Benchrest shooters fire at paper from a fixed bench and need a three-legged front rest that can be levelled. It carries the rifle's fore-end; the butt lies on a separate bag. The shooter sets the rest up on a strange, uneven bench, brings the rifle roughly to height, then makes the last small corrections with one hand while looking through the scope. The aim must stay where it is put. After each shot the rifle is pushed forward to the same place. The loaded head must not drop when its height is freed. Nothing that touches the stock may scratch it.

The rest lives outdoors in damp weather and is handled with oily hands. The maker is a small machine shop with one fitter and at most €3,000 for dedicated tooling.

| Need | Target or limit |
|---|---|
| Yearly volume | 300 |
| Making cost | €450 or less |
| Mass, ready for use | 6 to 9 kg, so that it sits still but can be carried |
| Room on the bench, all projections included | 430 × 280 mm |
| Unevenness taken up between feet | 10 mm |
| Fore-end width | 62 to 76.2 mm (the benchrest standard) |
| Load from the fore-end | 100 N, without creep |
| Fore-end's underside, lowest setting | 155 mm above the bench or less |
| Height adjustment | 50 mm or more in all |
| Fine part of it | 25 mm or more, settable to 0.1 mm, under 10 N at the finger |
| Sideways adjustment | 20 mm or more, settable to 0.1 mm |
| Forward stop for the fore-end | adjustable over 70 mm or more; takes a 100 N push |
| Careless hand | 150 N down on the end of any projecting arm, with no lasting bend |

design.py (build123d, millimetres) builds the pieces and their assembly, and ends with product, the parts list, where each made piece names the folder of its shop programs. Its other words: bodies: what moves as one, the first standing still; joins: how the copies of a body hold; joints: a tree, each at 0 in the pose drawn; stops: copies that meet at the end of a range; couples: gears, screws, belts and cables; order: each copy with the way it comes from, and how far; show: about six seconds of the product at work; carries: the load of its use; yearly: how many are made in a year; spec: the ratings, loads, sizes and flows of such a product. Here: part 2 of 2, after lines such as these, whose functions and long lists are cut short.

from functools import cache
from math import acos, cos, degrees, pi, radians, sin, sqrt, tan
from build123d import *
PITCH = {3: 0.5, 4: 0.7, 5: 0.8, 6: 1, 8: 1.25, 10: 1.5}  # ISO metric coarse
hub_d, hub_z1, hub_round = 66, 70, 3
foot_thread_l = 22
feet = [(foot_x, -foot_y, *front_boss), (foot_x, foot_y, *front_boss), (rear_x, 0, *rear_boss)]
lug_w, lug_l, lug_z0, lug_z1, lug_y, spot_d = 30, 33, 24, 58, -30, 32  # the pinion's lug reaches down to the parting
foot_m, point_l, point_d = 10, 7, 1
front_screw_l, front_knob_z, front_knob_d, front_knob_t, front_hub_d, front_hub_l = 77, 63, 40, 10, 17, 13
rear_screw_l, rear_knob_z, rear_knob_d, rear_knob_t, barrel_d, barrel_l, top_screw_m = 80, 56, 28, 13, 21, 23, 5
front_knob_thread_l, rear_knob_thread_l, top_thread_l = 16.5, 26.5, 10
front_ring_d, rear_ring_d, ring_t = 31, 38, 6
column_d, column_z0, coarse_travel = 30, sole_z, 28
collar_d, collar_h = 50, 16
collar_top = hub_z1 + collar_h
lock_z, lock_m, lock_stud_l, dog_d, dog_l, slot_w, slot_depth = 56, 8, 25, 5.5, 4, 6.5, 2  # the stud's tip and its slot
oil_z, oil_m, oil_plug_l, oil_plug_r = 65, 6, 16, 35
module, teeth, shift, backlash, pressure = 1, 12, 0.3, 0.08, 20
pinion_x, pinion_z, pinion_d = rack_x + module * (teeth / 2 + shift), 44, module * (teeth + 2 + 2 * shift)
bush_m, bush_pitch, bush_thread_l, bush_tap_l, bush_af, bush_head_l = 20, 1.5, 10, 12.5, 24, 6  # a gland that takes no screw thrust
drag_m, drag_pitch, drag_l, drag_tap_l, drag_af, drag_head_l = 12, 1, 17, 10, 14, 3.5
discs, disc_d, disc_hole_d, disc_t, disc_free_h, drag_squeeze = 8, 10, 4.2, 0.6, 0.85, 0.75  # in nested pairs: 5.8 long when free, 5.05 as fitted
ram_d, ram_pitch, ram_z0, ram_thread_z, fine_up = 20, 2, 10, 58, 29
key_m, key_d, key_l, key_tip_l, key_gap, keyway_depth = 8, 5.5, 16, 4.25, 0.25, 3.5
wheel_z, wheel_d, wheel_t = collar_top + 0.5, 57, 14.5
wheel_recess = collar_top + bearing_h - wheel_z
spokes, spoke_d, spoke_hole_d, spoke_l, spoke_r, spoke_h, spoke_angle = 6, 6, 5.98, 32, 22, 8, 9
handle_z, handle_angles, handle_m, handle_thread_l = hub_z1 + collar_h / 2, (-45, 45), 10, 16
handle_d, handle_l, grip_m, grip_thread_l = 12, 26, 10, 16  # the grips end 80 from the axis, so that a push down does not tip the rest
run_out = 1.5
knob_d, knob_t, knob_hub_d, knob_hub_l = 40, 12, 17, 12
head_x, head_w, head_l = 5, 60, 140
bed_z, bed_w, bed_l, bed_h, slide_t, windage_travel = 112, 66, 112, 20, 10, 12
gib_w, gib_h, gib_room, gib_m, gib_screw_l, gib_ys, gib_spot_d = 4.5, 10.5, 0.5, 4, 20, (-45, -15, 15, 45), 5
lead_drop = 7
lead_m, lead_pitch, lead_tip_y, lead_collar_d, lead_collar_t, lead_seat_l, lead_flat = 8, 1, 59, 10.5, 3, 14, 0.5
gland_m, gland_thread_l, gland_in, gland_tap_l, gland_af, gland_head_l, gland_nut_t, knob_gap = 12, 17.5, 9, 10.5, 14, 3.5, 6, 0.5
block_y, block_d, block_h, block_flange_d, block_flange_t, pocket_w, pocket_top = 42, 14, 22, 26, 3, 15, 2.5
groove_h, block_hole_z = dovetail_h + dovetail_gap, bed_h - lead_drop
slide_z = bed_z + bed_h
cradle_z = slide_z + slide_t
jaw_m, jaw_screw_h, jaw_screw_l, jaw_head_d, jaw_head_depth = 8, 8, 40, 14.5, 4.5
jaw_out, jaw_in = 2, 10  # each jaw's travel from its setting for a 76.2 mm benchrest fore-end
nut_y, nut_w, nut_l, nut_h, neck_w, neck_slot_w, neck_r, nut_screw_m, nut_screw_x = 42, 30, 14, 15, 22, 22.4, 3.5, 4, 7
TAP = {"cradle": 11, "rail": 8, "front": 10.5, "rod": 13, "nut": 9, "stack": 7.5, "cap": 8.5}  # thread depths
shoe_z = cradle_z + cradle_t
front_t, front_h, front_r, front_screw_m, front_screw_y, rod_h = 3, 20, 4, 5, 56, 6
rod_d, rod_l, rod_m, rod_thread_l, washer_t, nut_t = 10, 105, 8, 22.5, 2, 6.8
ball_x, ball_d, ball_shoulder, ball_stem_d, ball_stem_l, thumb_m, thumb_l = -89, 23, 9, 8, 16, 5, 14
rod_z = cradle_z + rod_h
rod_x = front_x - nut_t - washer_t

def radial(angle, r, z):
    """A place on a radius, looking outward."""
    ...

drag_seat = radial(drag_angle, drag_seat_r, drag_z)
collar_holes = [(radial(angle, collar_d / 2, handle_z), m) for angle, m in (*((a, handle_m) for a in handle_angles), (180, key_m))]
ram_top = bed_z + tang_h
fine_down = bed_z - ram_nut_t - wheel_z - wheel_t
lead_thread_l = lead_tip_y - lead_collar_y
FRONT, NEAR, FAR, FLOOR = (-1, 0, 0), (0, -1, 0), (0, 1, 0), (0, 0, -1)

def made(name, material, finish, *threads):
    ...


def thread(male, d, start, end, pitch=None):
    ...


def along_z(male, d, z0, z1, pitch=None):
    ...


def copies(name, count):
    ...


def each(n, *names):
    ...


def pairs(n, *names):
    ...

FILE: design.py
def joint(name, kind, on, moves, at, axis, span, **more):
    return {"name": name, "type": kind, "on": on, "moves": moves, "at": at, "axis": axis, "range": span, **more}


def stop(name, at, *between):
    return {"joint": name, "at": at, "between": between}

def put(names, way=None, travel=40, **more):
    return {"put": [names] if isinstance(names, str) else names, **({"from": way, "travel": travel} if way else {}), **more}


def group(name, way, travel, *steps):
    return {"group": name, "steps": steps}, put(f"@{name}", way, travel)


def turns(mm, pitch):
    return 360 * mm / pitch


ALU, STAINLESS, STEEL, BRASS = "aluminium 6061-T6", "stainless steel 303", "free-cutting steel 11SMnPb30", "brass C360"
TEMPERED, ALLOY = "stainless steel 420", "alloy steel 42CrMo4"  # the 420 is bought as quenched and tempered bar, with a yield of 600 MPa
BLACK, BRONZE, GREY, CLOTH = "#16161a anodised aluminium", "#a07c58 anodised aluminium", "#55555e anodised aluminium", "#2a2b30 plastic"
SKY, REAR = (0, 0, 1), (1, 0, 0)
outward = [(cos(radians(a)), sin(radians(a)), 0) for a in handle_angles]
drag_way = drag_seat.z_axis.direction
pinion_ratio = radians(module * teeth / 2)
levelers = [("near", "Front ring-1", front_knob_z), ("far", "Front ring-2", front_knob_z), ("rear", "Rear ring-1", rear_knob_z)]
jaws = [("near", 1, NEAR), ("far", 2, FAR)]
column_lock = {"after": {"column lock": -180}, "holds_by": ["Lock knob-1", "Column-1"]}
ball_home = rod_x - ball_x - sqrt(ball_d ** 2 - rod_d ** 2) / 2
ram_free = {"ram lock 1": -180, "ram lock 2": -180}

product = {
    "name": "Benchrest front rest",
    "yearly": 300,
    "pieces": {
        **dict([
            made("Base", "cast iron", "#9a989c paint", *[thread(False, foot_m, (x, y, z), (x, y, z + foot_thread_l)) for x, y, z, _ in feet],
                 thread(False, bush_m, (pinion_x, lug_y, pinion_z), (pinion_x, lug_y + bush_tap_l, pinion_z), bush_pitch),
                 thread(False, drag_m, drag_seat.position, (drag_seat * Pos(Z=-drag_tap_l)).position, drag_pitch)),
            made("Front screw", BRASS, "brass", along_z(True, foot_m, point_l, front_screw_l)),
            made("Front knob", ALU, "aluminium", along_z(False, foot_m, 0, front_knob_thread_l)),
            made("Front ring", ALU, BLACK, along_z(False, foot_m, 0, ring_t)),
            made("Rear screw", STAINLESS, "stainless steel", along_z(True, foot_m, point_l, rear_screw_l)),
            made("Rear knob", ALU, "aluminium", along_z(False, foot_m, 0, rear_knob_thread_l)),
            made("Rear ring", ALU, BLACK, along_z(False, foot_m, 0, ring_t)),
            made("Column", STEEL, "zinc steel",
                 *[thread(False, m, (place * Pos(Z=(ram_d - collar_d) / 2)).position, place.position) for place, m in collar_holes]),
            made("Pinion shaft", TEMPERED, "stainless steel"),
            made("Pinion bush", BRASS, "nickel", along_z(True, bush_m, -bush_thread_l, -2 * bush_pitch, bush_pitch)),
            made("Coarse knob", ALU, BLACK),
            made("Ram", "steel C45", "blackened steel", along_z(True, ram_d, ram_thread_z, ram_top, ram_pitch)),
            made("Wheel", STEEL, "blackened steel", along_z(False, ram_d, wheel_recess, wheel_t, ram_pitch)),
            made("Handle rod", TEMPERED, "stainless steel", along_z(True, handle_m, 0, handle_thread_l - run_out * PITCH[handle_m]),
                 along_z(True, grip_m, handle_thread_l + handle_l + 2 * PITCH[grip_m], handle_thread_l + handle_l + grip_thread_l)),
            made("Lock tip", BRASS, "brass"),
            made("Slide base", ALU, BLACK),
            made("Gib", BRASS, "brass"),
            made("Thread block", "phosphor bronze", "bronze", thread(False, lead_m, (0, -block_d / 2, block_hole_z), (0, block_d / 2, block_hole_z), lead_pitch)),
            made("Slide", ALU, "#48484c anodised aluminium",
                 thread(False, gland_m, (0, -head_l / 2, -lead_drop), (0, gland_tap_l - head_l / 2, -lead_drop), lead_pitch)),
            made("Lead screw", STAINLESS, "stainless steel", along_z(True, lead_m, -lead_thread_l, -2 * lead_pitch, lead_pitch)),
            made("Lead bush", STEEL, "blackened steel", along_z(True, gland_m, -gland_thread_l, -2 * lead_pitch, lead_pitch)),
            made("Cradle", ALU, BRONZE, thread(False, rod_m, (-head_w / 2, 0, rod_h), (TAP["rod"] - head_w / 2, 0, rod_h))),
            made("Rail", ALU, BRONZE),
            made("Jaw nut", BRASS, "brass", thread(False, jaw_m, (0, -nut_l / 2, jaw_screw_h), (0, nut_l / 2, jaw_screw_h))),
            made("Jaw foot", ALU, BRONZE),
            made("Jaw block", ALU, GREY),
            made("Jaw plate", ALU, GREY),
            made("Jaw cap", "nylon PA6", "#1e1e22 plastic"),
            made("Side strap", "fabric", CLOTH),
            made("Side cover", "fabric", CLOTH),
            made("Bottom panel", "fabric", CLOTH),
            made("Bottom cover", "fabric", CLOTH),
            made("Bag plate", "stainless steel 304", "stainless steel"),
            made("Bag bar", "aluminium 5052-H32", BLACK),
            made("Front plate", "stainless steel 304", "stainless steel"),
            made("Stop rod", ALLOY, "nickel", along_z(True, rod_m, -rod_thread_l, -run_out * PITCH[rod_m])),
            made("Stop ball", ALU, BLACK),
            made("Stop post", "nylon PA6", "#1e1e22 plastic"),
            made("Drag pad", BRASS, "brass"),
            made("Drag screw", STEEL, "blackened steel", along_z(True, drag_m, -drag_l, -2 * drag_pitch, drag_pitch)),
        ]),
        "Vial": {"bought": "circular bubble level 20 x 9", "finish": "#c8dc3c plastic", "material": "acrylic", "grams": 3},

        "Lock knob": {"bought": "knurled grip knob 40 with dog-point stud M8x25", "finish": "#26262a plastic", "material": "PP", "grams": 28,
                      "threads": [along_z(True, lock_m, 0, dog_l - lock_stud_l)]},
        "Windage knob": {"bought": "knurled grip knob 40 with brass bush, bore 8", "finish": "#26262a plastic", "material": "PP", "grams": 24,
                         "threads": [thread(False, 4, (0, -lead_m / 2, knob_hub_l / 2), (0, -knob_hub_d / 2, knob_hub_l / 2))]},
        "Grip": {"bought": "fluted phenolic knob 30 x 25, brass bush M10", "finish": "#1e1e22 plastic", "material": "bakelite", "grams": 18,
                 "threads": [along_z(False, grip_m, 0, grip_thread_l + 3)]},
        "Thumb screw": {"bought": "knurled thumb screw DIN 653 M5x14", "finish": "blackened steel", "material": "steel", "grams": 12,
                        "threads": [along_z(True, thumb_m, 0, -thumb_l)]},
        "Key screw": {"bought": "dog-point set screw ISO 4028 M8x16, 45H", "finish": "blackened steel", "material": "steel", "grams": 4,
                      "threads": [along_z(True, key_m, 0, key_tip_l - key_l)]},
        "Oil plug": {"bought": "set screw ISO 4026 M6x16 with nylon locking patch", "finish": "blackened steel", "material": "steel", "grams": 3,
                     "threads": [along_z(True, oil_m, 0, -oil_plug_l)]},
        "Drag spring": {"bought": "disc spring DIN 2093 10 x 4.2 x 0.6, free height 0.85, 500 N at 0.66", "finish": "blackened steel",
                        "material": "spring steel", "grams": 0.3},
        "Jaw screw": {"bought": "button head screw ISO 7380 M8x40, fully threaded", "finish": "stainless steel", "material": "stainless steel", "grams": 17,
                      "threads": [along_z(True, jaw_m, 0, -jaw_screw_l)]},
        **{f"Thrust bearing {half}": {"bought": "needle thrust bearing AXK 2035 with washers AS 2035", "finish": "steel", "material": "steel", "grams": grams}
           for half, grams in (("lower", 10), ("upper", 5))},
        "Rod washer": {"bought": "washer DIN 1440 8 x 16 x 2", "finish": "stainless steel", "material": "stainless steel", "grams": 2},
        "Side sand": {"bought": "dry silica sand, 3 g", "finish": "#c8b890 plastic", "material": "sand", "grams": 3},
        "Bottom sand": {"bought": "dry silica sand, 35 g", "finish": "#c8b890 plastic", "material": "sand", "grams": 35},

        **{name: {"bought": size, "finish": "stainless steel"} for name, size in {
            "Spoke": "ISO2338 6x32", "Top screw": "ISO7380 M5x20", "Coarse set screw": "ISO4026 M5x16", "Ram screw": "ISO10642 M8x25",
            "Gib screw": "ISO4026 M4x20", "Gib nut": "ISO4032 M4", "Windage set screw": "ISO4026 M4x5", "Cradle screw": "ISO4762 M5x14",
            "Ram nut": "ISO4035 M20x2", "Gland nut": "ISO4035 M12x1", "Drag nut": "ISO4035 M12x1", "Block screw": "ISO4762 M3x10",
            "Jaw lock nut": "ISO7040 M8", "Foot screw": "ISO10642 M4x12", "Stack screw": "ISO4762 M3x50",
            "Cap screw": "ISO4762 M3x10", "Bar screw": "ISO7380 M3x12", "Plate screw": "ISO7380 M5x12", "Rod nut": "ISO4032 M8",
            "Post set screw": "ISO4026 M4x4", "Rail screw": "ISO10642 M3x12"}.items()},
    },
    "bodies": {
        "frame": ["Base-1", "Vial-1", "Pinion bush-1", "Key screw-2", "Oil plug-1", "Drag pad-1", *copies("Drag spring", discs), "Drag screw-1", "Drag nut-1"],
        "near leveler": ["Front screw-1", "Front knob-1"],
        "far leveler": ["Front screw-2", "Front knob-2"],
        "rear leveler": ["Rear screw-1", "Rear knob-1", "Top screw-1"],
        **{f"{name} ring": [lock] for name, lock, _ in levelers},
        "lock knob": ["Lock knob-1"],
        "pinion": ["Pinion shaft-1", "Coarse knob-1", "Coarse set screw-1"],
        "column": ["Column-1", "Key screw-1", "Thrust bearing lower-1"],
        **{f"handle {n}": each(n, "Handle rod", "Lock tip", "Grip") for n in (1, 2)},
        "wheel": ["Wheel-1", "Thrust bearing upper-1", *copies("Spoke", spokes)],
        "ram": ["Ram-1", "Ram nut-1", "Slide base-1", "Ram screw-1", "Gib-1", *copies("Gib screw", len(gib_ys)), *copies("Gib nut", len(gib_ys)),
                "Thread block-1", *copies("Block screw", 2)],
        "slide": ["Slide-1", "Lead bush-1", "Gland nut-1", "Cradle-1", "Rail-1", *copies("Rail screw", 8), *copies("Cradle screw", 4),
                  "Bag plate-1", "Bottom panel-1", "Bottom cover-1", "Bottom sand-1", *copies("Bag bar", 2), *copies("Bar screw", 4),
                  "Front plate-1", *copies("Plate screw", 2), "Stop rod-1", "Rod nut-1", "Rod washer-1"],
        "lead screw": ["Lead screw-1", "Windage knob-1", "Windage set screw-1"],
        **{f"{name} jaw screw": each(n, "Jaw screw", "Jaw lock nut") for name, n, _ in jaws},
        **{f"{name} jaw": each(n, "Jaw nut", "Jaw foot", "Jaw block", "Jaw plate", "Jaw cap", "Side strap", "Side cover", "Side sand")
           + pairs(n, "Foot screw", "Stack screw", "Cap screw") for name, n, _ in jaws},
        "stop": ["Stop ball-1", "Stop post-1", "Post set screw-1"],
        "thumb screw": ["Thumb screw-1"],
    },
    "joins": [
        *[[spoke, "Wheel-1", "press"] for spoke in copies("Spoke", spokes)],
        ["Vial-1", "Base-1", "glue"],
        *[[*each(n, "Lock tip", "Handle rod"), "glue"] for n in (1, 2)],
        # On these threads the glue is thread-locking compound.
        ["Key screw-1", "Column-1", "glue"], ["Key screw-2", "Base-1", "glue"], ["Ram screw-1", "Ram-1", "glue"],
        *[[*each(n, *pair), "glue"] for n in (1, 2) for pair in (("Front knob", "Front screw"), ("Grip", "Handle rod"), ("Jaw lock nut", "Jaw screw"))],
        ["Bottom cover-1", "Bottom panel-1", "sew"], *[[*each(n, "Side cover", "Side strap"), "sew"] for n in (1, 2)],
    ],
    "joints": [
        # A leveling screw works over the last 13 to 17 mm of its range; further up, its boss stands on the bench.
        *[j for (name, lock, knob_z), (x, y, z0, z1) in zip(levelers, feet) for room in [turns(knob_z - z1 - ring_t, PITCH[foot_m])] for j in (
            joint(f"{name} level", "screw", "frame", f"{name} leveler", (x, y, z1), FLOOR, (turns(-z1, PITCH[foot_m]), room),
                  pitch=PITCH[foot_m], after={f"{name} ring": -room}, holds_by=[lock, "Base-1"], comes_out=True),
            joint(f"{name} ring", "screw", f"{name} leveler", f"{name} ring", (x, y, z1), FLOOR, (-room, 0), pitch=PITCH[foot_m]))],
        joint("column lock", "screw", "frame", "lock knob", (0, 0, lock_z), REAR, (turns(dog_l - lock_stud_l, PITCH[lock_m]), 0), pitch=PITCH[lock_m], comes_out=True),
        joint("pinion", "hinge", "frame", "pinion", (pinion_x, 0, pinion_z), FAR, (0, coarse_travel / pinion_ratio), **column_lock),
        joint("coarse", "slide", "frame", "column", (0, 0, hub_z1), SKY, (0, coarse_travel), **column_lock),
        *[joint(f"ram lock {n}", "screw", "column", f"handle {n}", (0, 0, handle_z), -Vector(way), (turns(-handle_thread_l, PITCH[handle_m]), 0),
                pitch=PITCH[handle_m], comes_out=True) for n, way in enumerate(outward, 1)],
        # The head's weight keeps the wheel on its bearing and lowers the ram; the key keeps both captive.
        joint("wheel", "hinge", "column", "wheel", (0, 0, wheel_z), FLOOR, (turns(-fine_down, ram_pitch), turns(fine_up, ram_pitch)), after=ram_free, lifts_off=True),
        joint("fine", "slide", "column", "ram", (0, 0, collar_top), SKY, (-fine_down, fine_up), after=ram_free, holds_by=["Lock tip-1", "Ram-1"]),
        joint("windage", "slide", "ram", "slide", (head_x, 0, slide_z), FAR, (-windage_travel, windage_travel)),
        joint("windage knob", "hinge", "slide", "lead screw", (head_x, 0, slide_z - lead_drop), FAR,
              (turns(-windage_travel, lead_pitch), turns(windage_travel, lead_pitch))),
        *[joint(f"{name} jaw", "slide", "slide", f"{name} jaw", (head_x, 0, shoe_z), -Vector(way), (-jaw_out, jaw_in)) for name, _, way in jaws],
        *[joint(f"{name} jaw screw", "hinge", "slide", f"{name} jaw screw", (head_x, 0, cradle_z + jaw_screw_h), way,
                (turns(-jaw_out, PITCH[jaw_m]), turns(jaw_in, PITCH[jaw_m]))) for name, _, way in jaws],
        joint("stop", "slide", "slide", "stop", (ball_x, 0, rod_z), REAR, (rod_x - rod_l - ball_x - ball_d / 2, ball_home),
              after={"thumb screw": -180}, holds_by=["Thumb screw-1", "Stop rod-1"], comes_out=True),
        joint("thumb screw", "screw", "stop", "thumb screw", (ball_x, 0, rod_z), NEAR, (turns(-thumb_l / 2, PITCH[thumb_m]), 0), pitch=PITCH[thumb_m], comes_out=True),
    ],
    "stops": [
        stop("coarse", 0, "Column-1", "Base-1"), stop("coarse", coarse_travel, "Column-1", "Key screw-2"),
        stop("fine", -fine_down, "Ram nut-1", "Wheel-1"), stop("fine", fine_up, "Ram-1", "Key screw-1"),
        *[stop("windage", side * windage_travel, "Slide-1", "Thread block-1") for side in (-1, 1)],
        *[stop(f"{name} jaw", at, f"Jaw nut-{n}", "Rail-1") for name, n, _ in jaws for at in (-jaw_out, jaw_in)],
        stop("stop", ball_home, "Stop ball-1", "Rod washer-1"),
    ],
    "couples": [
        {"follows": "coarse", "drive": "pinion", "ratio": pinion_ratio, "between": ["Column-1", "Pinion shaft-1"]},
        {"follows": "fine", "drive": "wheel", "ratio": ram_pitch / 360, "between": ["Ram-1", "Wheel-1"]},
        {"follows": "windage", "drive": "windage knob", "ratio": lead_pitch / 360, "between": ["Thread block-1", "Lead screw-1"]},
        *[{"follows": f"{name} jaw", "drive": f"{name} jaw screw", "ratio": PITCH[jaw_m] / 360, "between": each(n, "Jaw nut", "Jaw screw")} for name, n, _ in jaws],
    ],
    "order": [
        put("Base-1"), put("Vial-1", SKY),
        *[step for n in (1, 2) for step in group(f"front leveler {n}", SKY, 60, put(f"Front screw-{n}"), put(f"Front ring-{n}", SKY), put(f"Front knob-{n}", SKY))],
        *group("rear leveler", SKY, 50, put("Rear screw-1"), put("Rear ring-1", SKY, 50), put("Rear knob-1", SKY), put("Top screw-1", SKY)),
        put("Column-1", SKY, 75), put("Key screw-2", FAR, 25), put("Oil plug-1", FRONT, 25), put("Lock knob-1", FRONT),
        *group("drag pad", drag_way, 25, put("Drag pad-1"), *[put(disc, drag_way, 20) for disc in copies("Drag spring", discs)]),
        *group("drag screw", drag_way, 25, put("Drag screw-1"), put("Drag nut-1", -drag_way, 20)),
        put("Pinion shaft-1", NEAR, 60), put("Pinion bush-1", NEAR, 90), put("Coarse knob-1", NEAR), put("Coarse set screw-1", FLOOR, 20),
        put(["Thrust bearing lower-1", "Thrust bearing upper-1"], SKY),
        *group("head", SKY, 90,
               put("Ram-1"), put("Wheel-1", SKY), put("Ram nut-1", SKY), put("Slide base-1", SKY), put("Ram screw-1", SKY),
               *group("cradle", NEAR, 135,
                      put("Cradle-1"), put(copies("Jaw nut", 2), SKY), put(copies("Jaw lock nut", 2), SKY), *[put(f"Jaw screw-{n}", way, 50) for _, n, way in jaws],
                      put("Rail-1", SKY), put(copies("Rail screw", 8), SKY), put(copies("Jaw foot", 2), SKY), put(copies("Foot screw", 4), SKY),
                      put("Slide-1", FLOOR), put(copies("Cradle screw", 4), FLOOR)),
               put("Gib-1", FAR, 130), put(copies("Gib screw", len(gib_ys)), REAR, 20), put(copies("Gib nut", len(gib_ys)), REAR, 15),
               put("Thread block-1", FLOOR, 25), put(copies("Block screw", 2), FLOOR, 15),
               *[put(f"Spoke-{k + 1}", radial(spoke_angle + 360 * k / spokes, 1, 0).position, 15) for k in range(spokes)],
               put("Lead screw-1", NEAR, 130),
               *group("gland", NEAR, 50, put("Lead bush-1"), put("Gland nut-1", FAR, 20)),
               put("Windage knob-1", NEAR, 20), put("Windage set screw-1", FLOOR, 15)),
        put("Key screw-1", FRONT, 20),
        *[step for n, way in enumerate(outward, 1) for step in group(
            f"handle {n}", way, 25, put(f"Handle rod-{n}"), put(f"Lock tip-{n}", -Vector(way), 15), put(f"Grip-{n}", way, 25))],
        put("Bag plate-1", SKY),
        *group("bottom bag", SKY, 60, put("Bottom cover-1"), put("Bottom sand-1", FLOOR), put("Bottom panel-1", FLOOR)),
        put(copies("Bag bar", 2), SKY), put(copies("Bar screw", 4), SKY), put(copies("Jaw block", 2), SKY),
        *[step for _, n, way in jaws for step in group(
            f"side bag {n}", SKY, 40, *[put(copy, way) for copy in each(n, "Side cover", "Side sand", "Side strap", "Jaw plate")])],
        put(copies("Stack screw", 4), SKY, 65), put(copies("Jaw cap", 2), SKY), put(copies("Cap screw", 4), SKY, 65),
        put("Front plate-1", FRONT), put(copies("Plate screw", 2), FRONT),
        *group("stop rod", FRONT, 30, put("Stop rod-1"), put("Rod washer-1", REAR, 30), put("Rod nut-1", REAR, 30)),
        *group("stop", FRONT, 70, put("Stop ball-1"), put("Stop post-1", SKY), put("Post set screw-1", NEAR, 10), put("Thumb screw-1", FAR, 15)),
    ],
    "show": [
        {"move": {"column lock": -180, **ram_free, "thumb screw": -180}, "seconds": 0.6},
        {"move": {"pinion": 24 / pinion_ratio}, "seconds": 1.2},
        {"move": {"column lock": 0}, "seconds": 0.4},
        {"move": {"wheel": turns(12, ram_pitch)}, "seconds": 1.6},
        {"move": {"windage knob": turns(8, lead_pitch), "ram lock 1": 0, "ram lock 2": 0}, "seconds": 1.4},
        {"move": {"near jaw screw": turns(8, PITCH[jaw_m]), "far jaw screw": turns(8, PITCH[jaw_m]), "stop": 25}, "seconds": 1.2},
    ],
    "carries": [{"on": ["Bottom cover-1"], "newtons": 100}],
    "spec": {"work": [{"drive": "wheel", "by": "finger", "out": "fine", "travel": fine_up + fine_down, "newtons": 100},
                      {"drive": "windage knob", "by": "hand", "out": "windage", "travel": 2 * windage_travel, "newtons": 30}],
             # A hand's full force on what stands out, and on each knob against its stop.
             "loads": [{"on": "Grip-1", "newtons": 150, "way": FLOOR}, {"on": "Stop rod-1", "newtons": 150, "way": FLOOR, "at": (rod_x - rod_l, 0, rod_z)},
                       {"on": "Stop post-1", "newtons": 100, "way": FRONT}, {"joint": "pinion", "newton_metres": 5}, {"joint": "wheel", "newton_metres": 5},
                       {"joint": "windage knob", "newton_metres": 2.5}]},
}
